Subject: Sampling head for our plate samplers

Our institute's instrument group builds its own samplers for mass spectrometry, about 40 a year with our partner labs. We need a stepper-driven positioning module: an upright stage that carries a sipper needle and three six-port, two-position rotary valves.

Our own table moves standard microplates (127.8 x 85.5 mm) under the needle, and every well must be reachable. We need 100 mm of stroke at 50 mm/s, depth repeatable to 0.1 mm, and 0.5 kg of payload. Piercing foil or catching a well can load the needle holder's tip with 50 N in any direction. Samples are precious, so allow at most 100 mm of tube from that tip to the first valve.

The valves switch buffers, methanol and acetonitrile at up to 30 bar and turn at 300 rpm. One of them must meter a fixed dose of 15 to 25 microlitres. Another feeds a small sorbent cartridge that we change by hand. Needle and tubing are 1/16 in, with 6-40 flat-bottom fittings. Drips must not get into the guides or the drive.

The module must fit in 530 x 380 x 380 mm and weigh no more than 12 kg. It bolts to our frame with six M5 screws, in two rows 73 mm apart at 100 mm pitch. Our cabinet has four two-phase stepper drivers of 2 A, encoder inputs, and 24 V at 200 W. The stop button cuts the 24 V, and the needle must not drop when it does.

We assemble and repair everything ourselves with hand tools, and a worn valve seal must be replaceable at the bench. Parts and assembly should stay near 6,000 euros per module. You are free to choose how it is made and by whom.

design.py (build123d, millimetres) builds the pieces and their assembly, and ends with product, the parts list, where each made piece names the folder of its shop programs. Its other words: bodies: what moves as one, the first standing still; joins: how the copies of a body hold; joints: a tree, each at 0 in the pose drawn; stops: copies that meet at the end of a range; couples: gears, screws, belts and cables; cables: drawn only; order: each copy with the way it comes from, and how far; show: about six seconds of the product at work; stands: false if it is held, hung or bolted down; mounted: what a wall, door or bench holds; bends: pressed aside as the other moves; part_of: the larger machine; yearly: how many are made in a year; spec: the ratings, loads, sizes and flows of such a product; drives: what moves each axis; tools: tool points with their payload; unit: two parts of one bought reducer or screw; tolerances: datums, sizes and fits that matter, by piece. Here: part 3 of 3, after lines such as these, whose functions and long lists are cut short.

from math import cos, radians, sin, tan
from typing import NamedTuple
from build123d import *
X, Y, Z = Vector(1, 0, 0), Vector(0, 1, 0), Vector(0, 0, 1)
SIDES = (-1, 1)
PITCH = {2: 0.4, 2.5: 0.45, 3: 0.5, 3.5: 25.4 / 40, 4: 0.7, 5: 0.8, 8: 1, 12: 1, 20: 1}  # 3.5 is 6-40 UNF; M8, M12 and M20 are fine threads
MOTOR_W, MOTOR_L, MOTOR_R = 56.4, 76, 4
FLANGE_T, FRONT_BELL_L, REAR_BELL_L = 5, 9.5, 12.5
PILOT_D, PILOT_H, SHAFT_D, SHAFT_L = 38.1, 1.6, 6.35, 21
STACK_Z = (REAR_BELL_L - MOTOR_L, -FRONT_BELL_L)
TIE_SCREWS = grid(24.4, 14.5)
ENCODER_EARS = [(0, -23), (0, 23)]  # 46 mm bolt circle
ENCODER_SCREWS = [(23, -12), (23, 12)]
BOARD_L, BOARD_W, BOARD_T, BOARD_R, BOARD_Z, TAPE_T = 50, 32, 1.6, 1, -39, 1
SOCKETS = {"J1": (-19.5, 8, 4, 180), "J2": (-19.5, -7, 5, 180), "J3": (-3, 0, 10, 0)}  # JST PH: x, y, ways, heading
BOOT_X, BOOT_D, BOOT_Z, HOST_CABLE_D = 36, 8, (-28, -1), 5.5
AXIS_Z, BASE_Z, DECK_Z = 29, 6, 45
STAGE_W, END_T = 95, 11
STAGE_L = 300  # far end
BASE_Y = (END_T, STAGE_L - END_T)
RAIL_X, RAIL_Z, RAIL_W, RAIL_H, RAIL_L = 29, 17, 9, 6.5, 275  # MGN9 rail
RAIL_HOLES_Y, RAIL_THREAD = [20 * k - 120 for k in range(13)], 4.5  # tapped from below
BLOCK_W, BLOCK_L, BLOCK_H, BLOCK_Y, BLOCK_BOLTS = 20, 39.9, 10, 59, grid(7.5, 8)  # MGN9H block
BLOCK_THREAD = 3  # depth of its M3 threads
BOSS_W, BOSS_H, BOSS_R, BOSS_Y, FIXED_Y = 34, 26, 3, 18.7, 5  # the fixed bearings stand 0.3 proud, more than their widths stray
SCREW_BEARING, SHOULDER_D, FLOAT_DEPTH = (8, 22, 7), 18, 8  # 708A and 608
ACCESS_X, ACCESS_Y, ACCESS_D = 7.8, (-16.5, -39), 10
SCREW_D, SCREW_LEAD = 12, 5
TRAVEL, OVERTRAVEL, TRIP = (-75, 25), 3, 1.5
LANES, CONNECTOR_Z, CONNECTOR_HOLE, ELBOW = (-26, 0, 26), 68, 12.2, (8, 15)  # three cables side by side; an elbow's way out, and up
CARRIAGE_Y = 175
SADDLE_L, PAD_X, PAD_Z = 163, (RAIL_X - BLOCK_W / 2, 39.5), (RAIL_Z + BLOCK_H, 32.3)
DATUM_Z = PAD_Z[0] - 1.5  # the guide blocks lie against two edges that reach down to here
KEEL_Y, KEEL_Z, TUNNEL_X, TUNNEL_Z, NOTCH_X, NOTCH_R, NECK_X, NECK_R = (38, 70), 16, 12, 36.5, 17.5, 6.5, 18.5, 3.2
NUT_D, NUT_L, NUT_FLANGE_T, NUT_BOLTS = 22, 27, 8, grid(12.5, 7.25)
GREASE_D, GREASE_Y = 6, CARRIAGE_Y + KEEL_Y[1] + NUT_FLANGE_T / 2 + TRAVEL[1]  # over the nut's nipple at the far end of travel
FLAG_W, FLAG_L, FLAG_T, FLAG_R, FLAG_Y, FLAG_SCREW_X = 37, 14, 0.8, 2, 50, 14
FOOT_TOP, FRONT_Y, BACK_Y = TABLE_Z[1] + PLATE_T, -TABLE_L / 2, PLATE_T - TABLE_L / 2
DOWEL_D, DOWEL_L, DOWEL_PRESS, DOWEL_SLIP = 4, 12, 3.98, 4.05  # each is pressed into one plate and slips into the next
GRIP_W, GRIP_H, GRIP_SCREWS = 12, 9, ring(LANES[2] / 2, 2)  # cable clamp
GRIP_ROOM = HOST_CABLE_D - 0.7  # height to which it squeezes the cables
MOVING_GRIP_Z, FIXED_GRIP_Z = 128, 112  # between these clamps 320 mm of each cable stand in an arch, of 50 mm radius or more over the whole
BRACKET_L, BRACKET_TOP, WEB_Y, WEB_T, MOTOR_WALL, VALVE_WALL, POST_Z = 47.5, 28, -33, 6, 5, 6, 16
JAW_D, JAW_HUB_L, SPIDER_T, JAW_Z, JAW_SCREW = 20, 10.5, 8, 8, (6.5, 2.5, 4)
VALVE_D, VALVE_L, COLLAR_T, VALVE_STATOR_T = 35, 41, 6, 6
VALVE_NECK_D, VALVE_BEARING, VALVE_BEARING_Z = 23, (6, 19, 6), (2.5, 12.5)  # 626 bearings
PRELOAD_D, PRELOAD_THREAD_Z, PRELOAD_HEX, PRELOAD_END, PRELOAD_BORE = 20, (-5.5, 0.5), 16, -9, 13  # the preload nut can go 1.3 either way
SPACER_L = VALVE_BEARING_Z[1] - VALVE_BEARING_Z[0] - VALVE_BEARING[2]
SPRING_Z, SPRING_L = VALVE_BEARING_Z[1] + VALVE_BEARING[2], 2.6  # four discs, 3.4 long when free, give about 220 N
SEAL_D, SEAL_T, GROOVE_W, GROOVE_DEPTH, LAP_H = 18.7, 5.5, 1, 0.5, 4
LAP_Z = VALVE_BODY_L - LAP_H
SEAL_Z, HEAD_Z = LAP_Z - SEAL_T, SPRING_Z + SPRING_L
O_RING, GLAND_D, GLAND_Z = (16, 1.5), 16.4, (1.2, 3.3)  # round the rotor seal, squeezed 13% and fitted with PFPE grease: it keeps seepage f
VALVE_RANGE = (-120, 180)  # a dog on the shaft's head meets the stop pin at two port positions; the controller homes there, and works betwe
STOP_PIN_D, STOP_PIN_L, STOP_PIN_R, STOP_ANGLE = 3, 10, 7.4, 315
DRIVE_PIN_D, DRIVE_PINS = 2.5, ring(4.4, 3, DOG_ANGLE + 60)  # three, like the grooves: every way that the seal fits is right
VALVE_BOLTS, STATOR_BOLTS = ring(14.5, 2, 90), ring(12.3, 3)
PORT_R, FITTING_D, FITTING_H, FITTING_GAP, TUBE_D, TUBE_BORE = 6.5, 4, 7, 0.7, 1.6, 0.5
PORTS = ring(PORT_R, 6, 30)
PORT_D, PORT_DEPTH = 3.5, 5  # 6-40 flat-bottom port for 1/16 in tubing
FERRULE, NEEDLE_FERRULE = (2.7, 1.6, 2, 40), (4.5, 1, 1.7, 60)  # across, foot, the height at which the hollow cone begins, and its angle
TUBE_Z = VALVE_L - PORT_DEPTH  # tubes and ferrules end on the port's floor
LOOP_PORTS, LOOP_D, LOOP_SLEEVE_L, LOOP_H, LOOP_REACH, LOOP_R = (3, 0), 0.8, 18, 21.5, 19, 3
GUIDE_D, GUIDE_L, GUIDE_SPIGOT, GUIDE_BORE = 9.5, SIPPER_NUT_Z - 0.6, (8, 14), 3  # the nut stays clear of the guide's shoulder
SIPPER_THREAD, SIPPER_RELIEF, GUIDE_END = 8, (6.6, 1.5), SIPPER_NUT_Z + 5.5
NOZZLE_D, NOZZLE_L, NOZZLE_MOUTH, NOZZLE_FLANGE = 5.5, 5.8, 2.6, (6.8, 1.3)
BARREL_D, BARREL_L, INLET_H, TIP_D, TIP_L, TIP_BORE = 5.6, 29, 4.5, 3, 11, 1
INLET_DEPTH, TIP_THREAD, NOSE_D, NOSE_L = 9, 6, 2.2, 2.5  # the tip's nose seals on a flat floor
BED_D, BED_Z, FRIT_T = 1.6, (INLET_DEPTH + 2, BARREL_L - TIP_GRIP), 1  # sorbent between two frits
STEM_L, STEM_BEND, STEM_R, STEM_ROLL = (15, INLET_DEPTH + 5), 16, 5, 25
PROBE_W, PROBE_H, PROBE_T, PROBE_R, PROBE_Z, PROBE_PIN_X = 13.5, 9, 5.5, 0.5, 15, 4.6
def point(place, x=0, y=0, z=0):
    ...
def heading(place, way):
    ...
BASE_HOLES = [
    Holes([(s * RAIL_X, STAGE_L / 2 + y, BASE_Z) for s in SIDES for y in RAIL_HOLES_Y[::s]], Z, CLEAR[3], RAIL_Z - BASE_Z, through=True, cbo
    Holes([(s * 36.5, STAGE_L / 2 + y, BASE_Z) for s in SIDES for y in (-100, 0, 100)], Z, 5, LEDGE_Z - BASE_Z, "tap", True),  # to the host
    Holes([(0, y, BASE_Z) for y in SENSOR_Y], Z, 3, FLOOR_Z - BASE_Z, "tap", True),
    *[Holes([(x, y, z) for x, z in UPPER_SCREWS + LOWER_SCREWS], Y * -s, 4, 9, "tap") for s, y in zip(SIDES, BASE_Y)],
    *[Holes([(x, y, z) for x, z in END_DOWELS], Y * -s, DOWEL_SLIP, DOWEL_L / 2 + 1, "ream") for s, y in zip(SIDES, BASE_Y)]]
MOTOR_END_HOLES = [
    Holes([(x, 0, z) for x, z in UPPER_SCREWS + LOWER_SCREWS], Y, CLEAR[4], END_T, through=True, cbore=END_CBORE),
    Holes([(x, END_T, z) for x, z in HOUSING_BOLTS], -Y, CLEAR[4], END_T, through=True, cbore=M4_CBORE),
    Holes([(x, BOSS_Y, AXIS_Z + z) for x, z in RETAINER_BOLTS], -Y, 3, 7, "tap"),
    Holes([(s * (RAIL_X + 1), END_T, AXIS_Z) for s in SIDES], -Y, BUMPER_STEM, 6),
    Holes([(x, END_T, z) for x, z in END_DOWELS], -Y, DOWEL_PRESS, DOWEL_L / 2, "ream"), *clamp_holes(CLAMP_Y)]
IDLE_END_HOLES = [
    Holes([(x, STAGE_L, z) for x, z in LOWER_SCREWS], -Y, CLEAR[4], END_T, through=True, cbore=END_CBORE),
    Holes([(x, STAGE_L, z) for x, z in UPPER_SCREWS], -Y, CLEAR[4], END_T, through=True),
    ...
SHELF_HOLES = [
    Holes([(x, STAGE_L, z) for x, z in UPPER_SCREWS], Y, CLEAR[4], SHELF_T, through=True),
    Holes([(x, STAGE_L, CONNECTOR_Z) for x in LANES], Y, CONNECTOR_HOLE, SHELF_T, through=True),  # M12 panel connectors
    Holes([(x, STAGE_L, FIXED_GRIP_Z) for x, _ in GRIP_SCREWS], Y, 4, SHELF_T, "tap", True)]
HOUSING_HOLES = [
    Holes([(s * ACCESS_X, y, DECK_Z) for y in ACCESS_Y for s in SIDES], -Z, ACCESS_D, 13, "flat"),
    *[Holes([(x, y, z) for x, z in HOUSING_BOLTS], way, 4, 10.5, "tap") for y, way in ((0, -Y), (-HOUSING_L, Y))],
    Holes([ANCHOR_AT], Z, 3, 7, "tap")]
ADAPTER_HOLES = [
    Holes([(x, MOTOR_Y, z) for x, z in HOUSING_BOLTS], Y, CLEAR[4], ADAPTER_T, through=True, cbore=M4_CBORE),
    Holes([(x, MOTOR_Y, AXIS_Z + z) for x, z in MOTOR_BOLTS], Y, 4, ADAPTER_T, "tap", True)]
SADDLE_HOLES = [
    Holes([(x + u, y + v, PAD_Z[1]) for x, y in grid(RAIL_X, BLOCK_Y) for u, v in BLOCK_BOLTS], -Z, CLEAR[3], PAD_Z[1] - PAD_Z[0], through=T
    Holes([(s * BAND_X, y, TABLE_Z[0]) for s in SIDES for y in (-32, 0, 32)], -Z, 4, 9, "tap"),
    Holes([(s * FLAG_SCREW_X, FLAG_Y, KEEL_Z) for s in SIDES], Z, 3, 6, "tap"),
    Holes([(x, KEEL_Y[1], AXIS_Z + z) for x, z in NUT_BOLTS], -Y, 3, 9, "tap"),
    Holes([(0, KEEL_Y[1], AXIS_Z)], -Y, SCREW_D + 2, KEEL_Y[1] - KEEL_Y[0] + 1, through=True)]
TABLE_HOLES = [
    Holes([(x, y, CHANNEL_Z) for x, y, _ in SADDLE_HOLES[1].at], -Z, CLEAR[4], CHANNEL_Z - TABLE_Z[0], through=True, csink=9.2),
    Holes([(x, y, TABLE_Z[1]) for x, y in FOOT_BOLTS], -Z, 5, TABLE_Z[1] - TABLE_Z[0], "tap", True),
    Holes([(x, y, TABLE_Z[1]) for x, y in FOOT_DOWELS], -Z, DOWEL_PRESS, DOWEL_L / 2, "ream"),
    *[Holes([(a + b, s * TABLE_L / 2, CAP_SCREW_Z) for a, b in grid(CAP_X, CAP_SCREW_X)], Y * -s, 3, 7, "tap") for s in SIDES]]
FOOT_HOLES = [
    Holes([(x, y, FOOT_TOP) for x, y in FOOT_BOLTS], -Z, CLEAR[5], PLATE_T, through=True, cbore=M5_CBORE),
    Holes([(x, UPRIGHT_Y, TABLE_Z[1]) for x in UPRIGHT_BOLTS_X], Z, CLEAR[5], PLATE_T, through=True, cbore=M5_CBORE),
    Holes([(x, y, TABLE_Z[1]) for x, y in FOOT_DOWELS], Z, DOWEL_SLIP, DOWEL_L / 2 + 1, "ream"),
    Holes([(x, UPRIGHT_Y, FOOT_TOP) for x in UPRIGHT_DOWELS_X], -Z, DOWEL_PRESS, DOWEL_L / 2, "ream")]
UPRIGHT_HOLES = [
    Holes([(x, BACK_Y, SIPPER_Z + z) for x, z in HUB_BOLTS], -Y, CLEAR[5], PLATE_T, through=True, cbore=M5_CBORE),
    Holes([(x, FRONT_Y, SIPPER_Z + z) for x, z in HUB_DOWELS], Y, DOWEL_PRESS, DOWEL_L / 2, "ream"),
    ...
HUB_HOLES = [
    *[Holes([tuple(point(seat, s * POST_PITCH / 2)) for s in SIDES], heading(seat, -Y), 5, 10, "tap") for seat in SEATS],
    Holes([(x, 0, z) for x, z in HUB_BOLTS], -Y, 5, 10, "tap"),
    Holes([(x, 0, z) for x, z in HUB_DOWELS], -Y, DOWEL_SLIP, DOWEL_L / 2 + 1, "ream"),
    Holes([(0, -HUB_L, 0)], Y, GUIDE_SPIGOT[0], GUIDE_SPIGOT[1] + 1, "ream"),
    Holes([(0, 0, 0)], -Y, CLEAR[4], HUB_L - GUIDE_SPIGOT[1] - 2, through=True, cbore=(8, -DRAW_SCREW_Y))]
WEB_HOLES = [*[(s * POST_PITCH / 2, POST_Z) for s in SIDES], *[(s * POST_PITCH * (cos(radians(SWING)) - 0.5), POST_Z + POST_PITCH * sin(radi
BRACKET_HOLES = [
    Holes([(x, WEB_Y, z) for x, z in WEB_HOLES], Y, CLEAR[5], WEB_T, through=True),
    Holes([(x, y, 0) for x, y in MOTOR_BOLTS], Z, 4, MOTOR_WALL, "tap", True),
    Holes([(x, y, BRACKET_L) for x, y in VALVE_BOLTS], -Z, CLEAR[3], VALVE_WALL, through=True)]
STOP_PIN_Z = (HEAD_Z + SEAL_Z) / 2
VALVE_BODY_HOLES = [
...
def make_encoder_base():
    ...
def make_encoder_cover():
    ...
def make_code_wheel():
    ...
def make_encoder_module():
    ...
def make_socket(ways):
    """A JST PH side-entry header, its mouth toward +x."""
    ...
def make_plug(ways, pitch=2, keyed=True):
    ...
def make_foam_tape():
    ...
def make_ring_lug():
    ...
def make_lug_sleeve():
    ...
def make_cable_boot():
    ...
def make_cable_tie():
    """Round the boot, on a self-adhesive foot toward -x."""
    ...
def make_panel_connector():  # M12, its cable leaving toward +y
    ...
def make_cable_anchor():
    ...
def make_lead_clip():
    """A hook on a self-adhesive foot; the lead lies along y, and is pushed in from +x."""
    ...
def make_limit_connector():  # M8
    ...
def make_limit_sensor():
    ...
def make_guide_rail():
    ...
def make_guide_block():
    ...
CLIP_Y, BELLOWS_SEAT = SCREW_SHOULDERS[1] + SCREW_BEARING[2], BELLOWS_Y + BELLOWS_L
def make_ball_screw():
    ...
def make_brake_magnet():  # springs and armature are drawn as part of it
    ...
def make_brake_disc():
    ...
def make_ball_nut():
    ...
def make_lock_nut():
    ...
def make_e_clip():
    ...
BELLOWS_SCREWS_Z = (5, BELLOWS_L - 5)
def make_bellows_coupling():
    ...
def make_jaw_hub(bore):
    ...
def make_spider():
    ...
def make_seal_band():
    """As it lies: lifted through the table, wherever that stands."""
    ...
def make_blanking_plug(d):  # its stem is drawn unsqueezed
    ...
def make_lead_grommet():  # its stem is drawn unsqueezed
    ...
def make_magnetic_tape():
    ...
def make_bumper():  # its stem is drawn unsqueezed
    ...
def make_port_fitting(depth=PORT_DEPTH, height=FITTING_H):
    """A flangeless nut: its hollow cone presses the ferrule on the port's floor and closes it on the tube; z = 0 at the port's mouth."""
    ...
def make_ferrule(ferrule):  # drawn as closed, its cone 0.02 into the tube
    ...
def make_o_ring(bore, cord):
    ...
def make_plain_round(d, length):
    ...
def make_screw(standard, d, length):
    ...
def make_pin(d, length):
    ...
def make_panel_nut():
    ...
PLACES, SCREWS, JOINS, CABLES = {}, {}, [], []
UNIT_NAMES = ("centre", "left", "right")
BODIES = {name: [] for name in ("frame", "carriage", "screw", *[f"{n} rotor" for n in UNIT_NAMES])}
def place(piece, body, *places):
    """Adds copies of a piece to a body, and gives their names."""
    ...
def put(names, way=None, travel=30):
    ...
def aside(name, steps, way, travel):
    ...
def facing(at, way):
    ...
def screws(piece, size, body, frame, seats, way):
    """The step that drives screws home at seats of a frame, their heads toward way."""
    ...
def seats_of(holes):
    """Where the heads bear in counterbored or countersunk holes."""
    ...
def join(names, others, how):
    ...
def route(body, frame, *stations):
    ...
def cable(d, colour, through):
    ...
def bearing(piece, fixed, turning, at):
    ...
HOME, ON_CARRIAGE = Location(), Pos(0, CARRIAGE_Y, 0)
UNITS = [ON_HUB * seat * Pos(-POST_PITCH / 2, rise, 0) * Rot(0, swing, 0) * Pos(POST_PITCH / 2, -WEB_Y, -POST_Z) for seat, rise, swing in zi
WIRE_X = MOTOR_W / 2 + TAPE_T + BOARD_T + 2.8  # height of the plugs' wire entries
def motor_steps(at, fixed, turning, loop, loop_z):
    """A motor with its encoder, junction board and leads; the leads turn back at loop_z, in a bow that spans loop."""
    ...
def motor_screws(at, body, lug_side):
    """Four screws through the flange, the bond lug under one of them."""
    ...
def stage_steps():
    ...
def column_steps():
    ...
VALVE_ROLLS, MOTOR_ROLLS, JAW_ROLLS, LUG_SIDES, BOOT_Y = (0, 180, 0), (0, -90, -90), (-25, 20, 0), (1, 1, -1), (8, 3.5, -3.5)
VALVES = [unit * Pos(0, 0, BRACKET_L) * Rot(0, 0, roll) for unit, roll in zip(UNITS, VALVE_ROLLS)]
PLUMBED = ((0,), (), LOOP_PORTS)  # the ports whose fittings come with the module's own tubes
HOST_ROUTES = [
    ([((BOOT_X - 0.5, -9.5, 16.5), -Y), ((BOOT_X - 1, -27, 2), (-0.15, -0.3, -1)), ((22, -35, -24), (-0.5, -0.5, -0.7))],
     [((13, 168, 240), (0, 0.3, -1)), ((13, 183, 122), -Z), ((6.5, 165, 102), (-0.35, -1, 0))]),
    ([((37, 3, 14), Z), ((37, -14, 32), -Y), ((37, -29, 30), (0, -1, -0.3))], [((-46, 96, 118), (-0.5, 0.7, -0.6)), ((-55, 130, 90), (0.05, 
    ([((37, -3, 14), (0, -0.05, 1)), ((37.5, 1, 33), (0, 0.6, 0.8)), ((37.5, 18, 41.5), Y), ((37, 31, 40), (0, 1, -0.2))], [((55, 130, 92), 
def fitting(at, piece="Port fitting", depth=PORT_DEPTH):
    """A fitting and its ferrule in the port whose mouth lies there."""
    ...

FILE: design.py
def unit_steps(k):
    name, unit, valve = UNIT_NAMES[k], UNITS[k], VALVES[k]
    rotor, out, motor_at, jaw = f"{name} rotor", heading(unit, Z), unit * Rot(0, 0, MOTOR_ROLLS[k]), unit * Rot(0, 0, JAW_ROLLS[k])
    shaft, pins = place("Valve shaft", rotor, valve), place("Drive pin", rotor, *[valve * Pos(x, y, SEAL_Z - 4.2) for x, y in DRIVE_PINS])
    join(pins, shaft, "press")
    bearings = [bearing("Valve bearing", "carriage", rotor, valve * Pos(0, 0, z)) for z in VALVE_BEARING_Z]
    between = valve * Pos(0, 0, VALVE_BEARING_Z[1] - SPACER_L)
    body = place("Valve body", "carriage", valve)
    stop = place("Stop pin", "carriage", valve * Rot(0, 0, STOP_ANGLE) * facing((STOP_PIN_R, 0, STOP_PIN_Z), X))
    join(stop, body, "press")
    preload = place("Preload nut", "carriage", valve)
    join(preload, body, "glue")  # low-strength thread lock, which a socket breaks
    seal = [put(place("Rotor seal", rotor, valve * Pos(0, 0, SEAL_Z))), put(place("Isolation ring", rotor, valve * Pos(0, 0, SEAL_Z + sum(GLAND_Z) / 2)), out, 10)]
    nuts, ferrules = ([n for names in kind for n in names] for kind in zip(*[fitting(valve * Pos(*p, VALVE_L)) for n, p in enumerate(PORTS) if n not in PLUMBED[k]]))
    head = [put(body), put(preload, -out), put(bearings[0], out, 45), put(place("Bearing spacer", "carriage", between) + place("Shaft sleeve", rotor, between), out, 45),
            put(bearings[1], out), put(place("Disc spring stack", rotor, valve * Pos(0, 0, SPRING_Z)), out), *aside(f"{name} shaft", [put(shaft), put(pins, out)], out, 60),
            put(stop, heading(valve * Rot(0, 0, STOP_ANGLE), X), 15), *aside(f"{name} seal", seal, out, 30), put(place("Valve port cap", "carriage", valve), out),
            screws("Port cap screw", ("ISO10642", 3, 10), "carriage", valve, seats_of(VALVE_STATOR_HOLES[0]), Z),
            put(ferrules, out), put(nuts, out), put(place("Valve collar", "carriage", valve), -out)]
    motor, bell = motor_steps(motor_at, "carriage", rotor, Vector(4, 7.5), -76.5)
    driving, driven = jaw * Pos(0, 0, JAW_Z), jaw * Pos(0, 0, JAW_Z + 2 * JAW_HUB_L + SPIDER_T) * Rot(0, 0, 90) * Rot(180, 0, 0)
    hubs = place("Driving jaw hub", rotor, driving) + place("Driven jaw hub", rotor, driven)
    join(hubs, [f"Motor rotor-{k + 2}", *shaft], "clamp")
    motor += [put(hubs[:1], out), screws("Coupling screw", ("ISO4762", 2.5, 8), rotor, driving, [JAW_SCREW], Y)]
    fixing, lug = motor_screws(motor_at, "carriage", LUG_SIDES[k])
    on_boot = motor_at * Pos(BOOT_X, BOOT_Y[k], 0)
    tie, boot = place("Cable tie", "carriage", on_boot * Pos(0, 0, -4.5) * Rot(90 - 90 * LUG_SIDES[k], 0, 0)), place("Cable boot", "carriage", on_boot)
    join(tie, bell, "glue")
    join(tie, boot, "clamp")
    holes, up = [WEB_HOLES[0], WEB_HOLES[3 if name == "right" else 1]], heading(unit, Y)
    bracket = [put(place("Bracket", "carriage", unit)), *aside(f"{name} valve", head, out, 40),
               screws("Valve screw", ("ISO4762", 3, 16), "carriage", unit, [(x, y, BRACKET_L - VALVE_WALL) for x, y in VALVE_BOLTS], -Z) | {"travel": 65}]
    steps = [*aside(f"{name} bracket", bracket, up, 40), put(place("Washer", "carriage", *[unit * facing((x, WEB_Y + WEB_T, z), Y) for x, z in holes]), up, 60),
             screws("Bracket screw", ("ISO4762", 5, 16), "carriage", unit, [(x, WEB_Y + WEB_T + 1, z) for x, z in holes], Y) | {"travel": 75},
             put(hubs[1:], -out, 45), screws("Coupling screw", ("ISO4762", 2.5, 8), rotor, driven, [JAW_SCREW], Y) | {"travel": 45},
             put(place("Spider", rotor, jaw * Pos(0, 0, JAW_Z + JAW_HUB_L)), -out, 35), *aside(f"{name} motor", motor, -out, 40), *fixing,
             *aside(f"{name} boot", [put(boot), put(tie, out)], heading(motor_at, X), 30)]

    plug_z, s = BOARD_Z + SOCKETS["J3"][0] + 8, LUG_SIDES[k]
    for dy, colour in zip((-1.3, 0, 1.3), ("black", "green", "yellow")):
        cable(1.2, colour, route("carriage", motor_at, ((WIRE_X + 1, BOOT_Y[k] + s * dy, plug_z), Z), ((BOOT_X - 0.5, BOOT_Y[k] + s * dy, BOOT_Z[0] + 2), Z)))
    bond_y = BOOT_Y[k] + s * 0.5
    cable(1.8, "black", route("carriage", motor_at, (lug, -Z), ((lug[0] + 1, lug[1] - s, -33), (0.2, -0.2 * s, -1)), ((33, (lug[1] + bond_y) / 2 + 2 * s, -43), (0.7, -0.7 * s, 0)),
                              ((38, bond_y + s, -34), (-0.1, -0.2 * s, 1)), ((BOOT_X + 1.5, bond_y, BOOT_Z[0] + 2), Z)))
    near, far = HOST_ROUTES[k]
    x, moving_y, fixed_y, half = LANES[(1, 0, 2)[k]], CARRIAGE_Y + BACK_Y + GRIP_ROOM / 2, STAGE_L - GRIP_ROOM / 2, GRIP_W / 2
    cable(HOST_CABLE_D, "grey", [*route("carriage", on_boot, ((0, 0, BOOT_Z[0] + 2), Z), ((0, 0, BOOT_Z[1]), Z)), *route("carriage", motor_at, *near),
                                 *route("carriage", HOME, *far, ((x, moving_y, MOVING_GRIP_Z - half), Z), ((x, moving_y, MOVING_GRIP_Z + half), Z), ((x, 177, 231), (0, 0.75, 0.66))),
                                 *route("frame", HOME, ((x, 272, 221), (0, 0.64, -0.77)), ((x, fixed_y, FIXED_GRIP_Z + half), -Z), ((x, fixed_y, FIXED_GRIP_Z - half), -Z),
                                        ((x, STAGE_L - ELBOW[0], CONNECTOR_Z + ELBOW[1]), -Z))])
    return steps


def plumbing_steps():
    """The cartridge in the centre valve's first port, and the sample loop across the right valve."""
    port = VALVES[0] * Pos(*PORTS[0], TUBE_Z) * Rot(0, 0, STEM_ROLL)
    at = port * STEM_END * Pos(0, 0, STEM_L[1] - INLET_DEPTH) * Rot(0, 0, -STEM_ROLL)
    out, probe, stem_out, loop_out = heading(at, Z), at * Pos(0, 0, PROBE_Z), heading(port, Z), heading(VALVES[2], Z)
    stem, barrel, holder = place("Cartridge stem", "carriage", port), place("Cartridge barrel", "carriage", at), place("Cartridge block", "carriage", probe)
    (nut, ferrule), (inlet, inlet_ferrule) = fitting(port * Pos(0, 0, PORT_DEPTH)), fitting(at * Rot(180, 0, 0), "Cartridge fitting", INLET_DEPTH)
    frits = place("Frit", "carriage", at * Pos(0, 0, BED_Z[0]), at * Pos(0, 0, BED_Z[1] - FRIT_T))
    long_pin, short_pin = place("Long guard pin", "carriage", probe * Pos(-PROBE_PIN_X, 0, -6)), place("Short guard pin", "carriage", probe * Pos(PROBE_PIN_X, 0, 0))
    loop = place("Sample loop", "carriage", VALVES[2] * Pos(0, 0, TUBE_Z) * Rot(0, 0, 30))
    sleeves = place("Loop sleeve", "carriage", *[VALVES[2] * Pos(*PORTS[n], TUBE_Z) for n in LOOP_PORTS])
    (nut_a, ferrule_a), (nut_b, ferrule_b) = (fitting(VALVES[2] * Pos(*PORTS[n], VALVE_L)) for n in LOOP_PORTS)
    # Tightening a fitting swages its ferrule onto the tube, and a sleeve onto the loop.
    join(ferrule + inlet_ferrule + ferrule_a + ferrule_b + sleeves, stem * 2 + sleeves + loop * 2, "crimp")
    join(holder, barrel, "press")
    cartridge = [put(barrel), put(holder, out), put(frits[:1], out), put(place("Sorbent bed", "carriage", at * Pos(0, 0, BED_Z[0] + FRIT_T)), out), put(frits[1:], out),
                 put(place("Outlet tip", "carriage", at * Pos(0, 0, BARREL_L)), out), put(inlet_ferrule, -out), put(inlet, -out), put(long_pin + short_pin, out),
                 *[screws("Guard pin screw", ("ISO7045", 2, 5), "carriage", probe, [(s * PROBE_PIN_X, -s * 5.5, PROBE_T / 2)], Y * -s) for s in SIDES]]
    return [*aside("stem", [put(stem), put(nut, -stem_out, 15), put(ferrule, -stem_out, 15)], stem_out, 8), *aside("cartridge", cartridge, out, 15),
            *aside("loop", [put(loop), put(sleeves, -loop_out), put(nut_a + nut_b, -loop_out), put(ferrule_a + ferrule_b, -loop_out)], loop_out, 15)]


def clamp_steps(body, at):
    return [put(place("Cable clamp", body, at), heading(at, Z)), screws("Cable clamp screw", ("ISO4762", 4, 16), body, at, [(x, y, GRIP_H) for x, y in GRIP_SCREWS], Z)]


def make_disc_spring_stack():
    """Four DIN 2093 B 12.5 discs in series, drawn 0.2 into the shaft's head."""
    rise = (SPRING_L + 0.2) / 4
    with BuildPart() as p:
        for k in range(4):
            inner, outer = (k * rise, (k + 1) * rise - 0.5)[::1 if k % 2 == 0 else -1]
            turned([(6.2, inner), (6.8, inner), (11.9, outer), (12.5, outer), (12.5, outer + 0.5), (11.9, outer + 0.5), (6.8, inner + 0.5), (6.2, inner + 0.5)])
    return p.part


ORDER = [*stage_steps(), *column_steps(), *[step for k in range(3) for step in unit_steps(k)], *plumbing_steps(),
         *clamp_steps("carriage", ON_CARRIAGE * Pos(0, BACK_Y, MOVING_GRIP_Z) * Rot(-90, 0, 0)), *clamp_steps("frame", Pos(0, STAGE_L, FIXED_GRIP_Z) * Rot(90, 0, 0))]


def copies(name, piece=None):
    piece = piece or make_screw(*SCREWS[name])
    return [at * piece for at in PLACES[name]]


if __name__ == "__main__":
    assembly = Compound(children=[
        *copies("Base", make_base()),  # Base
        *copies("Guide rail", make_guide_rail()),  # Guide rail
        *copies("Limit sensor", make_limit_sensor()),  # Limit sensor
        *copies("Saddle", make_saddle()),  # Saddle
        *copies("Guide block", make_guide_block()),  # Guide block
        *copies("Limit flag", make_limit_flag()),  # Limit flag
        *copies("Ball screw", make_ball_screw()),  # Ball screw
        *copies("Ball nut", make_ball_nut()),  # Ball nut
        *copies("Motor end block", make_motor_end_block()),  # Motor end block
        *copies("Idle end block", make_idle_end_block()),  # Idle end block
        *copies("Bumper", make_bumper()),  # Bumper
        *copies("Fixed bearing outer ring", make_outer_ring(*SCREW_BEARING)),  # Fixed bearing outer ring
        *copies("Fixed bearing inner ring", make_inner_ring(*SCREW_BEARING)),  # Fixed bearing inner ring
        *copies("Bearing retainer", make_bearing_retainer()),  # Bearing retainer
        *copies("Coupling housing", make_coupling_housing()),  # Coupling housing
        *copies("Floating bearing outer ring", make_outer_ring(*SCREW_BEARING)),  # Floating bearing outer ring
        *copies("Floating bearing inner ring", make_inner_ring(*SCREW_BEARING)),  # Floating bearing inner ring
        *copies("Lock nut", make_lock_nut()),  # Lock nut
        *copies("E-clip", make_e_clip()),  # E-clip

        *copies("Limit connector", make_limit_connector()),  # Limit connector
        *copies("Connector shelf", make_connector_shelf()),  # Connector shelf
        *copies("Panel connector", make_panel_connector()),  # Panel connector
        *copies("Panel nut", make_panel_nut()),  # Panel nut
        *copies("Centre cover", make_centre_cover()),  # Centre cover
        *copies("Magnetic tape", make_magnetic_tape()),  # Magnetic tape
        *copies("Table", make_table()),  # Table
        *copies("Seal band", make_seal_band()),  # Seal band
        *copies("Band clamp", make_band_clamp()),  # Band clamp
        *copies("Band cap", make_band_cap()),  # Band cap
        *copies("Motor front bell", make_motor_front_bell()),  # Motor front bell
        *copies("Motor stator", make_motor_stator()),  # Motor stator
        *copies("Motor winding", make_motor_winding()),  # Motor winding
        *copies("Motor rear bell", make_motor_rear_bell()),  # Motor rear bell
        *copies("Motor rotor", make_motor_rotor()),  # Motor rotor
        *copies("Motor bearing outer ring", make_outer_ring(*SCREW_BEARING)),  # Motor bearing outer ring
        *copies("Motor bearing inner ring", make_inner_ring(*SCREW_BEARING)),  # Motor bearing inner ring
        *copies("Motor preload washer", make_ring(17, 21.8, 0.5)),  # Motor preload washer
        *copies("Encoder base", make_encoder_base()),  # Encoder base
        *copies("Encoder module", make_encoder_module()),  # Encoder module
        *copies("Foam tape", make_foam_tape()),  # Foam tape
        *copies("Junction board", make_junction_board()),  # Junction board
        *copies("Code wheel", make_code_wheel()),  # Code wheel
        *copies("Encoder cover", make_encoder_cover()),  # Encoder cover
        *copies("Winding socket", make_socket(SOCKETS["J1"][2])),  # Winding socket
        *copies("Winding plug", make_plug(SOCKETS["J1"][2])),  # Winding plug
        *copies("Signal socket", make_socket(SOCKETS["J2"][2])),  # Signal socket
        *copies("Signal plug", make_plug(SOCKETS["J2"][2])),  # Signal plug
        *copies("Host socket", make_socket(SOCKETS["J3"][2])),  # Host socket
        *copies("Encoder plug", make_plug(5, 2.54, keyed=False)),  # Encoder plug
        *copies("Ring lug", make_ring_lug()),  # Ring lug
        *copies("Lug sleeve", make_lug_sleeve()),  # Lug sleeve
        *copies("Bellows coupling", make_bellows_coupling()),  # Bellows coupling
        *copies("Motor adapter", make_motor_adapter()),  # Motor adapter
        *copies("Sipper nut", make_sipper_nut()),  # Sipper nut
        *copies("Sipper nozzle", make_sipper_nozzle()),  # Sipper nozzle
        *copies("Hub", make_hub()),  # Hub
        *copies("Sipper guide", make_sipper_guide()),  # Sipper guide
        *copies("Foot plate", make_foot_plate()),  # Foot plate
        *copies("Dowel", make_pin(DOWEL_D, DOWEL_L)),  # Dowel
        *copies("Upright", make_upright()),  # Upright
        *copies("Standoff", make_standoff()),  # Standoff
        *copies("Valve shaft", make_valve_shaft()),  # Valve shaft
        *copies("Drive pin", make_pin(DRIVE_PIN_D, 6)),  # Drive pin
        *copies("Valve bearing outer ring", make_outer_ring(*VALVE_BEARING)),  # Valve bearing outer ring
        *copies("Valve bearing inner ring", make_inner_ring(*VALVE_BEARING)),  # Valve bearing inner ring
        *copies("Valve body", make_valve_body()),  # Valve body
        *copies("Bearing spacer", make_bearing_spacer()),  # Bearing spacer
        *copies("Shaft sleeve", make_shaft_sleeve()),  # Shaft sleeve
        *copies("Disc spring stack", make_disc_spring_stack()),  # Disc spring stack
        *copies("Rotor seal", make_rotor_seal()),  # Rotor seal
        *copies("Valve port cap", make_valve_port_cap()),  # Valve port cap
        *copies("Port fitting", make_port_fitting()),  # Port fitting
        *copies("Valve collar", make_valve_collar()),  # Valve collar
        *copies("Host plug", make_plug(SOCKETS["J3"][2])),  # Host plug
        *copies("Driving jaw hub", make_jaw_hub(SHAFT_D)),  # Driving jaw hub
        *copies("Driven jaw hub", make_jaw_hub(VALVE_BEARING[0])),  # Driven jaw hub
        *copies("Cable tie", make_cable_tie()),  # Cable tie
        *copies("Cable boot", make_cable_boot()),  # Cable boot
        *copies("Bracket", make_bracket()),  # Bracket
        *copies("Washer", make_ring(5.3, 10, 1)),  # Washer
        *copies("Spider", make_spider()),  # Spider
        *copies("Cartridge stem", make_cartridge_stem()),  # Cartridge stem
        *copies("Cartridge barrel", make_cartridge_barrel()),  # Cartridge barrel
        *copies("Cartridge block", make_cartridge_block()),  # Cartridge block
        *copies("Cartridge fitting", make_port_fitting(INLET_DEPTH, INLET_H)),  # Cartridge fitting
        *copies("Outlet tip", make_outlet_tip()),  # Outlet tip
        *copies("Long guard pin", make_pin(1, 24)),  # Long guard pin
        *copies("Short guard pin", make_pin(1, 20)),  # Short guard pin
        *copies("Loop sleeve", make_ring(LOOP_D, TUBE_D, LOOP_SLEEVE_L)),  # Loop sleeve
        *copies("Cable clamp", make_cable_clamp()),  # Cable clamp
        *copies("Brake magnet", make_brake_magnet()),  # Brake magnet
        *copies("Brake disc", make_brake_disc()),  # Brake disc
        *copies("Cable anchor", make_cable_anchor()),  # Cable anchor
        *copies("Lead clip", make_lead_clip()),  # Lead clip
        *copies("Grease plug", make_blanking_plug(GREASE_D)),  # Grease plug
        *copies("Access plug", make_blanking_plug(ACCESS_D)),  # Access plug
        *copies("Lead grommet", make_lead_grommet()),  # Lead grommet
        *copies("Preload nut", make_preload_nut()),  # Preload nut
        *copies("Stop pin", make_pin(STOP_PIN_D, STOP_PIN_L)),  # Stop pin
        *copies("Isolation ring", make_o_ring(*O_RING)),  # Isolation ring
        *copies("Ferrule", make_ferrule(FERRULE)),  # Ferrule
        *copies("Needle ferrule", make_ferrule(NEEDLE_FERRULE)),  # Needle ferrule
        *copies("Sample loop", make_sample_loop()),  # Sample loop
        *copies("Frit", make_plain_round(BED_D, FRIT_T)),  # Frit
        *copies("Sorbent bed", make_plain_round(BED_D, BED_Z[1] - BED_Z[0] - 2 * FRIT_T)),  # Sorbent bed
        *copies("Brake screw"),  # Brake screw
        *copies("Anchor screw"),  # Anchor screw
        *copies("Rail screw"),  # Rail screw
        *copies("Sensor screw"),  # Sensor screw
        *copies("Block screw"),  # Block screw
        *copies("Flag screw"),  # Flag screw
        *copies("Nut screw"),  # Nut screw
        *copies("Retainer screw"),  # Retainer screw
        *copies("Housing screw"),  # Housing screw
        *copies("End screw"),  # End screw
        *copies("Shelf screw"),  # Shelf screw
        *copies("Table screw"),  # Table screw
        *copies("Band screw"),  # Band screw
        *copies("Band cap screw"),  # Band cap screw
        *copies("Tie screw"),  # Tie screw
        *copies("Encoder base screw"),  # Encoder base screw
        *copies("Code wheel set screw"),  # Code wheel set screw
        *copies("Encoder cover screw"),  # Encoder cover screw
        *copies("Flange screw"),  # Flange screw
        *copies("Adapter screw"),  # Adapter screw
        *copies("Coupling screw"),  # Coupling screw
        *copies("Draw screw"),  # Draw screw
        *copies("Column screw"),  # Column screw
        *copies("Standoff stud"),  # Standoff stud
        *copies("Port cap screw"),  # Port cap screw
        *copies("Valve screw"),  # Valve screw
        *copies("Bracket screw"),  # Bracket screw
        *copies("Guard pin screw"),  # Guard pin screw
        *copies("Cable clamp screw"),  # Cable clamp screw
    ])

MOTOR = "Vexta P0040-9212KE stepper motor, NEMA 23 x 76, 2 phases, 1.8 deg, 3.0 V 2 A, 1.17 N m, double shaft"
ENCODER = "optical kit encoder E5, 400 lines with index, 5 V"
BALL_SCREW = "ball screw 12 x 5 with flanged nut and grease nipple, ends machined"  # nut and ends are ordered to this drawing
FIXED_BEARING = "angular-contact ball bearing 708A, 8 x 22 x 7, matched pair DF with light preload"  # fitted face to face; clamping the rings flush gives the preload
LUG = "insulated ring terminal M4, red"
BRAKE = "spring-applied holding brake 35 x 20, 0.25 N m, 24 V 4 W"  # stood upright, the head turns the screw back with 0.053 N m
CONNECTOR = "M12 elbow panel connector, 17 poles of 1.5 A, 30 V, with nut"
AL, BRIGHT, BLACK = "aluminium 6061-T6", "anodised aluminium", "#2a2a2e anodised"


def thread(at, way, d, depth, male=False):
    return {"male": male, "d": d, "pitch": PITCH[d], "from": tuple(at), "to": tuple(Vector(at) + way * depth)}


def made(name, material, finish, holes=(), male=()):
    threads = [*male, *[thread(p, h.way, h.d, h.depth) for h in holes if h.kind == "tap" for p in h.at]]
    return {name: {"folder": name.lower().replace(" ", "_"), "material": material, "finish": finish, **({"threads": threads} if threads else {})}}


def bought(name, what, material, finish, grams, **more):
    return {name: {"bought": what, "material": material, "finish": finish, "grams": grams, **more}}


def fitting_thread(d, length):
    return [thread((0, 0, FITTING_GAP), -Z, d, length + FITTING_GAP, True)]


def reamed(holes, position=0.04):
    return [{"at": tuple(Vector(p) + h.way * 3), "size": "H7", "position": position} for h in holes if h.kind == "ream" for p in h.at]


def bored(y, d):
    """A seat on the ball screw's axis."""
    return {"at": (0, y, AXIS_Z), "d": d, "size": "H7", "position": 0.04}


def clamp_threads(*heights):
    return [thread((JAW_SCREW[0], -0.5, z), -Y, 2.5, 6) for z in heights]


product = {
    "name": "Stepper positioning module: Z stage robot with three rotary valves",
    "yearly": 40,
    "part_of": "laboratory autosampler",
    "stands": False,
    "mounted": ["Base-1"],
    "pieces": {
        **made("Base", "aluminium 6063-T6", BRIGHT, BASE_HOLES),
        **made("Centre cover", "aluminium 6063-T6", BRIGHT),
        **made("Motor end block", AL, BLACK, MOTOR_END_HOLES),
        **made("Idle end block", AL, BLACK, IDLE_END_HOLES),
        **made("Bearing retainer", "stainless steel 304", "stainless steel"),
        **made("Coupling housing", AL, BLACK, HOUSING_HOLES),
        **made("Motor adapter", AL, BLACK, ADAPTER_HOLES),
        **made("Band clamp", "stainless steel 304", "blackened steel"),
        **made("Connector shelf", "aluminium 5052-H32", BRIGHT, SHELF_HOLES),
        **made("Saddle", AL, "aluminium", SADDLE_HOLES),
        **made("Limit flag", "steel DC01", "zinc steel"),
        **made("Table", AL, BRIGHT, TABLE_HOLES),
        **made("Band cap", "PA12", "black plastic"),
        **made("Foot plate", AL, BRIGHT, FOOT_HOLES),
        **made("Upright", AL, BRIGHT, UPRIGHT_HOLES),
        **made("Hub", AL, BRIGHT, HUB_HOLES),
        **made("Cable clamp", "PA12", "black plastic"),
        **made("Standoff", AL, "aluminium", POST_HOLES),
        **made("Bracket", AL, BRIGHT, BRACKET_HOLES),
        **made("Valve collar", AL, BLACK),
        **made("Valve body", "stainless steel 303", "stainless steel", VALVE_BODY_HOLES),
        **made("Preload nut", "brass C360", "brass", male=[thread((0, 0, PRELOAD_THREAD_Z[0]), Z, PRELOAD_D, PRELOAD_THREAD_Z[1] - PRELOAD_THREAD_Z[0], True)]),
        **made("Bearing spacer", AL, "aluminium"),
        **made("Shaft sleeve", AL, "aluminium"),
        **made("Valve shaft", "stainless steel 303", "stainless steel"),
        **made("Rotor seal", "PEEK", "#c9bc9c plastic"),
        **made("Valve port cap", "stainless steel 316", "stainless steel", VALVE_STATOR_HOLES),
        **made("Sipper guide", "aluminium 7075-T6", BRIGHT, GUIDE_HOLES, male=[thread((0, 0, GUIDE_END), -Z, SIPPER_THREAD, GUIDE_END - GUIDE_L - SIPPER_RELIEF[1], True)]),
        **made("Sipper nut", "stainless steel 303", "stainless steel", SIPPER_NUT_HOLES),
        **made("Sipper nozzle", "stainless steel 303", "stainless steel"),
        **made("Cartridge stem", "stainless steel 316", "stainless steel"),
        **made("Sample loop", "stainless steel 316", "stainless steel"),
        **made("Cartridge barrel", "PEEK", "#c9bc9c plastic", BARREL_HOLES),
        **made("Outlet tip", "PTFE", "white plastic", male=fitting_thread(TIP_D, TIP_THREAD)),
        **made("Cartridge block", "acetal (POM)", "#c9bc9c plastic", PROBE_HOLES),
        **made("Junction board", "FR4", "green plastic"),
        **bought("Motor front bell", MOTOR, "aluminium", "aluminium", 50),
        **bought("Motor stator", MOTOR, "steel", "#2b2c2e paint", 500),
        **bought("Motor winding", MOTOR, "copper", "copper", 110),
        **bought("Motor rear bell", MOTOR, "aluminium", "aluminium", 65, threads=[*[thread((x, y, -MOTOR_L), Z, 2.5, 6) for x, y in ENCODER_EARS], *[thread((x, y, STACK_Z[0]), -Z, 3, REAR_BELL_L) for x, y in TIE_SCREWS]]),
        **bought("Motor rotor", MOTOR, "steel", "steel", 270),
        **bought("Motor bearing outer ring", MOTOR, "steel", "steel", 8),
        **bought("Motor bearing inner ring", MOTOR, "steel", "steel", 4),
        **bought("Motor preload washer", MOTOR, "steel", "blackened steel", 0.5),
        **bought("Encoder base", ENCODER, "PC", "black plastic", 6, threads=[thread((x, y, 10), -Z, 2.5, 7) for x, y in ENCODER_SCREWS]),
        **bought("Encoder cover", ENCODER, "PC", "black plastic", 7),
        **bought("Encoder module", ENCODER, "PC", "black plastic", 5),
        **bought("Code wheel", ENCODER, "aluminium", "aluminium", 3, threads=[thread((0, 6, 10.3), -Y, 3, 2.8)]),
        **bought("Encoder plug", "latching plug, 5 ways, 2.54 mm pitch", "PA6", "black plastic", 0.5),
        **{k: v for name, (_, _, ways, _) in zip(("Winding", "Signal", "Host"), SOCKETS.values()) for k, v in {
            **bought(f"{name} socket", f"JST S{ways}B-PH-SM4-TB header, 2 A", "PA6", "white plastic" if name == "Host" else "black plastic", ways / 6),
            **bought(f"{name} plug", f"JST PHR-{ways} plug, 2 A", "PA6", "white plastic" if name == "Host" else "black plastic", ways / 10)}.items()},
        **bought("Foam tape", "double-sided acrylic foam tape 46 x 30 x 1", "foam", "grey plastic", 1),
        **bought("Ring lug", LUG, "copper", "zinc steel", 0.8),
        **bought("Lug sleeve", LUG, "PVC", "#c8323a plastic", 0.2),
        **bought("Cable boot", "heat-shrink cable boot 9 x 27", "rubber", "black rubber", 1),
        **bought("Cable tie", "cable tie clip with self-adhesive foot", "PA6", "black plastic", 0.5),
        **bought("Panel connector", CONNECTOR, "brass", "nickel", 20, threads=[thread((0, 0, 0), -Z, 12, 16, True)]),
        **bought("Panel nut", CONNECTOR, "brass", "nickel", 2, threads=[thread((0, 0, 0), Z, 12, 3)]),
        **bought("Limit connector", "M8 panel connector, 6 poles of 1.5 A", "brass", "nickel", 7, threads=[thread((0, 0, 0), -Z, 8, 9, True)]),
        **bought("Limit sensor", "flat inductive limit sensor 8 x 16 x 4.7, range 1.5 mm, 24 V, normally closed", "zinc", "black plastic", 4),  # it sees the flag, but neither saddle nor nut
        **bought("Cable anchor", "screw-on cable tie mount 16 x 10", "PA6", "black plastic", 0.7),
        **bought("Lead clip", "self-adhesive wire clip 10 x 7 for 2 mm leads", "PA6", "black plastic", 0.1),
        **bought("Brake magnet", BRAKE, "steel", "zinc steel", 105),
        **bought("Brake disc", BRAKE, "steel", "blackened steel", 10),
        **bought("Grease plug", "push-in blanking plug 6", "rubber", "black rubber", 0.2),
        **bought("Access plug", f"push-in blanking plug {ACCESS_D}, EPDM", "rubber EPDM", "black rubber", 0.5),  # EPDM withstands methanol and acetonitrile
        **bought("Lead grommet", "push-in sleeve grommet 4 x 11", "rubber", "black rubber", 0.2),
        **bought("Guide rail", "profile rail MGN9 x 275, tapped M3 from below", "steel", "steel", 110, threads=[thread((0, y, 0), Z, 3, RAIL_THREAD) for y in RAIL_HOLES_Y]),
        **bought("Guide block", "guide block MGN9H", "steel", "steel", 26, threads=[thread((x, y, BLOCK_H), -Z, 3, BLOCK_THREAD) for x, y in BLOCK_BOLTS]),
        **bought("Ball screw", BALL_SCREW, "steel", "steel", 245, threads=[thread((0, 0, BELLOWS_SEAT), Z, 8, FIXED_Y + 1 - BELLOWS_SEAT, True)]),
        **bought("Ball nut", BALL_SCREW, "steel", "steel", 95),
        **bought("Lock nut", "self-locking bearing nut M8x1 with collar", "steel", "blackened steel", 8, threads=[thread((0, 0, -14), Z, 8, 14)]),
        **bought("Fixed bearing outer ring", FIXED_BEARING, "steel", "steel", 8),
        **bought("Fixed bearing inner ring", FIXED_BEARING, "steel", "steel", 4),
        **bought("Bellows coupling", "clamp-type bellows coupling 22 x 33, bores 6.35, 2 N m", "aluminium", "aluminium", 22, threads=clamp_threads(*BELLOWS_SCREWS_Z)),  # the bellows itself is stainless
        **bought("Driving jaw hub", "jaw coupling clamp hub 20, bore 6.35", "aluminium", "aluminium", 9, threads=clamp_threads(JAW_SCREW[2])),
        **bought("Driven jaw hub", "jaw coupling clamp hub 20, bore 6", "aluminium", "aluminium", 9, threads=clamp_threads(JAW_SCREW[2])),
        **bought("Spider", "jaw coupling spider 20, 98 Shore A", "TPU", "#d8423a plastic", 1.5),
        **bought("Seal band", "stainless cover band 16.5 x 0.15, cut to length", "stainless steel", "#6b6962 paint", 6, flexible=True),
        **bought("Magnetic tape", "self-adhesive magnetic tape 2 x 0.8", "bonded ferrite", "black plastic", 1.6),
        **bought("Bumper", "push-in urethane bumper 6 x 4.5", "rubber", "black rubber", 0.3),
        **bought("Disc spring stack", "stainless disc spring DIN 2093 B 12.5, four in series, free length 3.4", "stainless spring steel 301", "stainless steel", 1.5, flexible=True),  # four loose discs drawn as one piece
        **bought("Port fitting", "PEEK flangeless nut 6-40 for 1/16 in tubing", "PEEK", "#7d2f2b plastic", 0.2, threads=fitting_thread(PORT_D, PORT_DEPTH - FERRULE[2])),
        **bought("Cartridge fitting", "PEEK flangeless nut 6-40, long thread, for 1/16 in tubing", "PEEK", "#a89c7c plastic", 0.2, threads=fitting_thread(PORT_D, INLET_DEPTH - FERRULE[2])),
        **bought("Ferrule", "PEEK flangeless ferrule for 6-40 ports and 1/16 in tubing, 50 bar", "PEEK", "#c9bc9c plastic", 0.01),
        **bought("Needle ferrule", "ETFE flangeless ferrule 4.5 for 1/16 in tubing", "ETFE", "white plastic", 0.05),
        **bought("Frit", "porous PEEK frit 1.6 x 1, 2 micron", "PEEK", "#c9bc9c plastic", 0.002),
        **bought("Sorbent bed", "C18 silica sorbent, 20 micron", "silica", "white plastic", 0.01),
        **bought("Loop sleeve", f"PEEK tubing sleeve 1.6 x 0.8 x {LOOP_SLEEVE_L}", "PEEK", "#d6c398 plastic", 0.05),
        "Floating bearing outer ring": {"bought": "BEARING 608"},
        "Floating bearing inner ring": {"bought": "BEARING 608"},
        "Valve bearing outer ring": {"bought": "BEARING 626"},
        "Valve bearing inner ring": {"bought": "BEARING 626"},
        "Isolation ring": {"bought": f"ORING {O_RING[0]}x{O_RING[1]}", "material": "rubber EPDM"},
        "Stop pin": {"bought": f"ISO2338 {STOP_PIN_D}x{STOP_PIN_L}", "finish": "stainless steel"},
        "E-clip": {"bought": "DIN6799 6"},
        "Washer": {"bought": "ISO7089 M5"},
        "Dowel": {"bought": f"ISO2338 {DOWEL_D}x{DOWEL_L}"},
        "Drive pin": {"bought": f"ISO2338 {DRIVE_PIN_D}x6", "finish": "stainless steel"},
        "Long guard pin": {"bought": "ISO2338 1x24", "finish": "stainless steel"},
        "Short guard pin": {"bought": "ISO2338 1x20", "finish": "stainless steel"},
        # Screws and studs into metal get medium thread lock, except at the encoders, whose PC it would craze.
        **{name: {"bought": f"{standard} M{d}x{length}", "finish": "stainless steel"} for name, (standard, d, length) in SCREWS.items() if standard != "ISO7046"},
        **{k: v for name, (standard, d, length) in SCREWS.items() if standard == "ISO7046" for k, v in bought(
            name, f"cross-recessed countersunk screw ISO 7046 M{d} x {length}", "stainless steel", "stainless steel", 0.5, threads=[thread((0, 0, -length), Z, d, length - 0.62 * d, True)]).items()},
    },
    "bodies": BODIES,
    "joins": JOINS,
    "joints": [
        # 100 mm of work between the limit sensors, and 3 mm more to each pair of bumpers
        {"name": "z", "type": "slide", "on": "frame", "moves": "carriage", "at": (0, CARRIAGE_Y, AXIS_Z), "axis": tuple(Y), "range": [TRAVEL[0] - OVERTRAVEL, TRAVEL[1] + OVERTRAVEL]},
        {"name": "z screw", "type": "hinge", "on": "frame", "moves": "screw", "at": (0, FIXED_Y, AXIS_Z), "axis": tuple(Y)},
        *[{"name": f"{n} valve", "type": "hinge", "on": "carriage", "moves": f"{n} rotor", "at": tuple(v.position), "axis": tuple(heading(v, Z)), "range": VALVE_RANGE} for n, v in zip(UNIT_NAMES, VALVES)],
    ],
    "stops": [{"joint": "z", "at": TRAVEL[0] - OVERTRAVEL, "between": ["Saddle-1", "Bumper-1"]}, {"joint": "z", "at": TRAVEL[1] + OVERTRAVEL, "between": ["Saddle-1", "Bumper-3"]},
              *[{"joint": f"{n} valve", "at": end, "between": [f"Valve shaft-{k + 1}", f"Stop pin-{k + 1}"]} for k, n in enumerate(UNIT_NAMES) for end in VALVE_RANGE]],
    "couples": [{"follows": "z screw", "drive": "z", "ratio": -360 / SCREW_LEAD, "between": ["Ball screw-1", "Ball nut-1"], "unit": True}],
    "bends": [[f"Seal band-{band}", other] for band, caps in ((1, (1, 4)), (2, (2, 3))) for other in ("Table-1", "Saddle-1", *[f"Band cap-{c}" for c in caps], *[f"Table screw-{3 * band - n}" for n in range(3)])],
    "drives": [
        {"joint": "z", "by": ["Motor stator-1", "Motor rotor-1"], "rated": 550, "peak": 1000, "speed": 50, "brake": True},  # 0.5 and 0.89 N m through a 5 mm lead at 90%
        *[{"joint": f"{n} valve", "by": [f"Motor stator-{k + 2}", f"Motor rotor-{k + 2}"], "rated": 0.5, "peak": 0.89, "speed": 1800} for k, n in enumerate(UNIT_NAMES)],
    ],
    "tools": [{"on": "Sipper nozzle-1", "at": tuple(point(PLACES["Sipper nozzle"][0], z=NOZZLE_L)), "payload_kg": 0.5}],
    # Supply rails, all fused in the host's cabinet, whose stop button cuts the 24 V to the drivers and to the brake, which then closes:
    #   24 V 8 A: four microstepping drivers, 1.4 A rms and 2 A peak a phase, the brake's 0.17 A and the limit sensors; 5 V 0.3 A: four encoders.
    # Z motor and encoder: driver 1 and counter 1, by the host's cable, which is tied to the cable anchor and ends at Host socket-1.
    # Z brake: driver 1's brake output, with its diode, by two poles of the limit connector and a two-core lead.
    # Valve motors and encoders: drivers and counters 2 to 4, by the panel connectors and the grey cables to Host socket-2 to -4.
    # A valve homes on its stop pin at 30 rpm with the full current; a changed count from there to the encoder's index tells of a slipped hub.
    # The cables are hybrid ones for continuous flexing: four winding cores in twisted pairs, and the encoder's five under a shield of their own.
    # In a panel connector each winding lead takes two pins, the encoder five, its shield the four pins between them, and the outer shield the shell.
    # On each junction board four leads go to the windings and a five-core lead to the encoder; a black wire bonds the frame to the shield.
    # Limit sensors: two normally closed inputs, by three-core leads to the limit connector's other four poles. There is no fan.
    "cables": CABLES,
    "order": ORDER,
    "show": [
        {"move": {f"{n} valve": VALVE_RANGE[0] for n in UNIT_NAMES}, "seconds": 0.7},
        {"move": {"z": TRAVEL[0], **{f"{n} valve": 0 for n in UNIT_NAMES}}, "seconds": 1.5},
        {"move": {"right valve": 60}, "seconds": 0.4},
        {"move": {"z": TRAVEL[1]}, "seconds": 2},
        {"move": {"centre valve": 60, "left valve": 60}, "seconds": 0.5},
        {"move": {"z": 0, **{f"{n} valve": VALVE_RANGE[1] for n in UNIT_NAMES}}, "seconds": 1},
    ],
    "tolerances": {name: {"general": "ISO 2768-mK", "features": features} for name, features in {
        "Table": reamed(TABLE_HOLES), "Foot plate": reamed(FOOT_HOLES), "Upright": reamed(UPRIGHT_HOLES), "Hub": reamed(HUB_HOLES), "Base": reamed(BASE_HOLES),
        "Motor end block": [*reamed(MOTOR_END_HOLES), bored(END_T, SCREW_BEARING[1])],
        "Idle end block": [*reamed(IDLE_END_HOLES), bored(BASE_Y[1] + FLOAT_DEPTH / 2, SCREW_BEARING[1])],
        "Saddle": [bored(KEEL_Y[1] - NUT_L / 2, NUT_D), {"at": (-PAD_X[0], FLAG_Y, DATUM_Z), "place": 0.02}, *[{"at": (s * RAIL_X, 0, PAD_Z[0]), "place": 0.02} for s in SIDES]],
        "Valve body": [{"at": (0, 0, SPRING_Z), "d": VALVE_BEARING[1], "size": "H7", "ra": 0.4}, *reamed(VALVE_BODY_HOLES, 0.1)],
        "Valve port cap": [{"at": (0, 0, LAP_Z), "place": 0.05, "ra": 0.05}],
        "Rotor seal": [{"at": (0, 0, SEAL_T), "place": 0.05, "ra": 0.2}]}.items()},
    "spec": {
        "grams": 10300,
        "volts": 24,
        "watts": 200,  # the supply's rating; the windings take 48 W at most
        "mates": [["Motor adapter-1", "NEMA 23"], ["Bracket-1", "NEMA 23"]],
        # Each valve joins two neighbouring ports, and parts them with a 60 degree step; the pressure is an estimate.
        # The open fittings take the host's tubing. Only port caps, rotor seals, ferrules, loop and cartridge are wet.
        "flows": [{"of": "water", "bar": 30, "in": tuple(point(v, *PORTS[4], VALVE_L + FITTING_H - 1)), "out": tuple(point(v, *PORTS[5], VALVE_L + FITTING_H - 1)),
                   "open": {f"{n} valve": 0}, "shut": {f"{n} valve": 60}, "bore": GROOVE_DEPTH} for n, v in zip(UNIT_NAMES, VALVES)],
    },
}
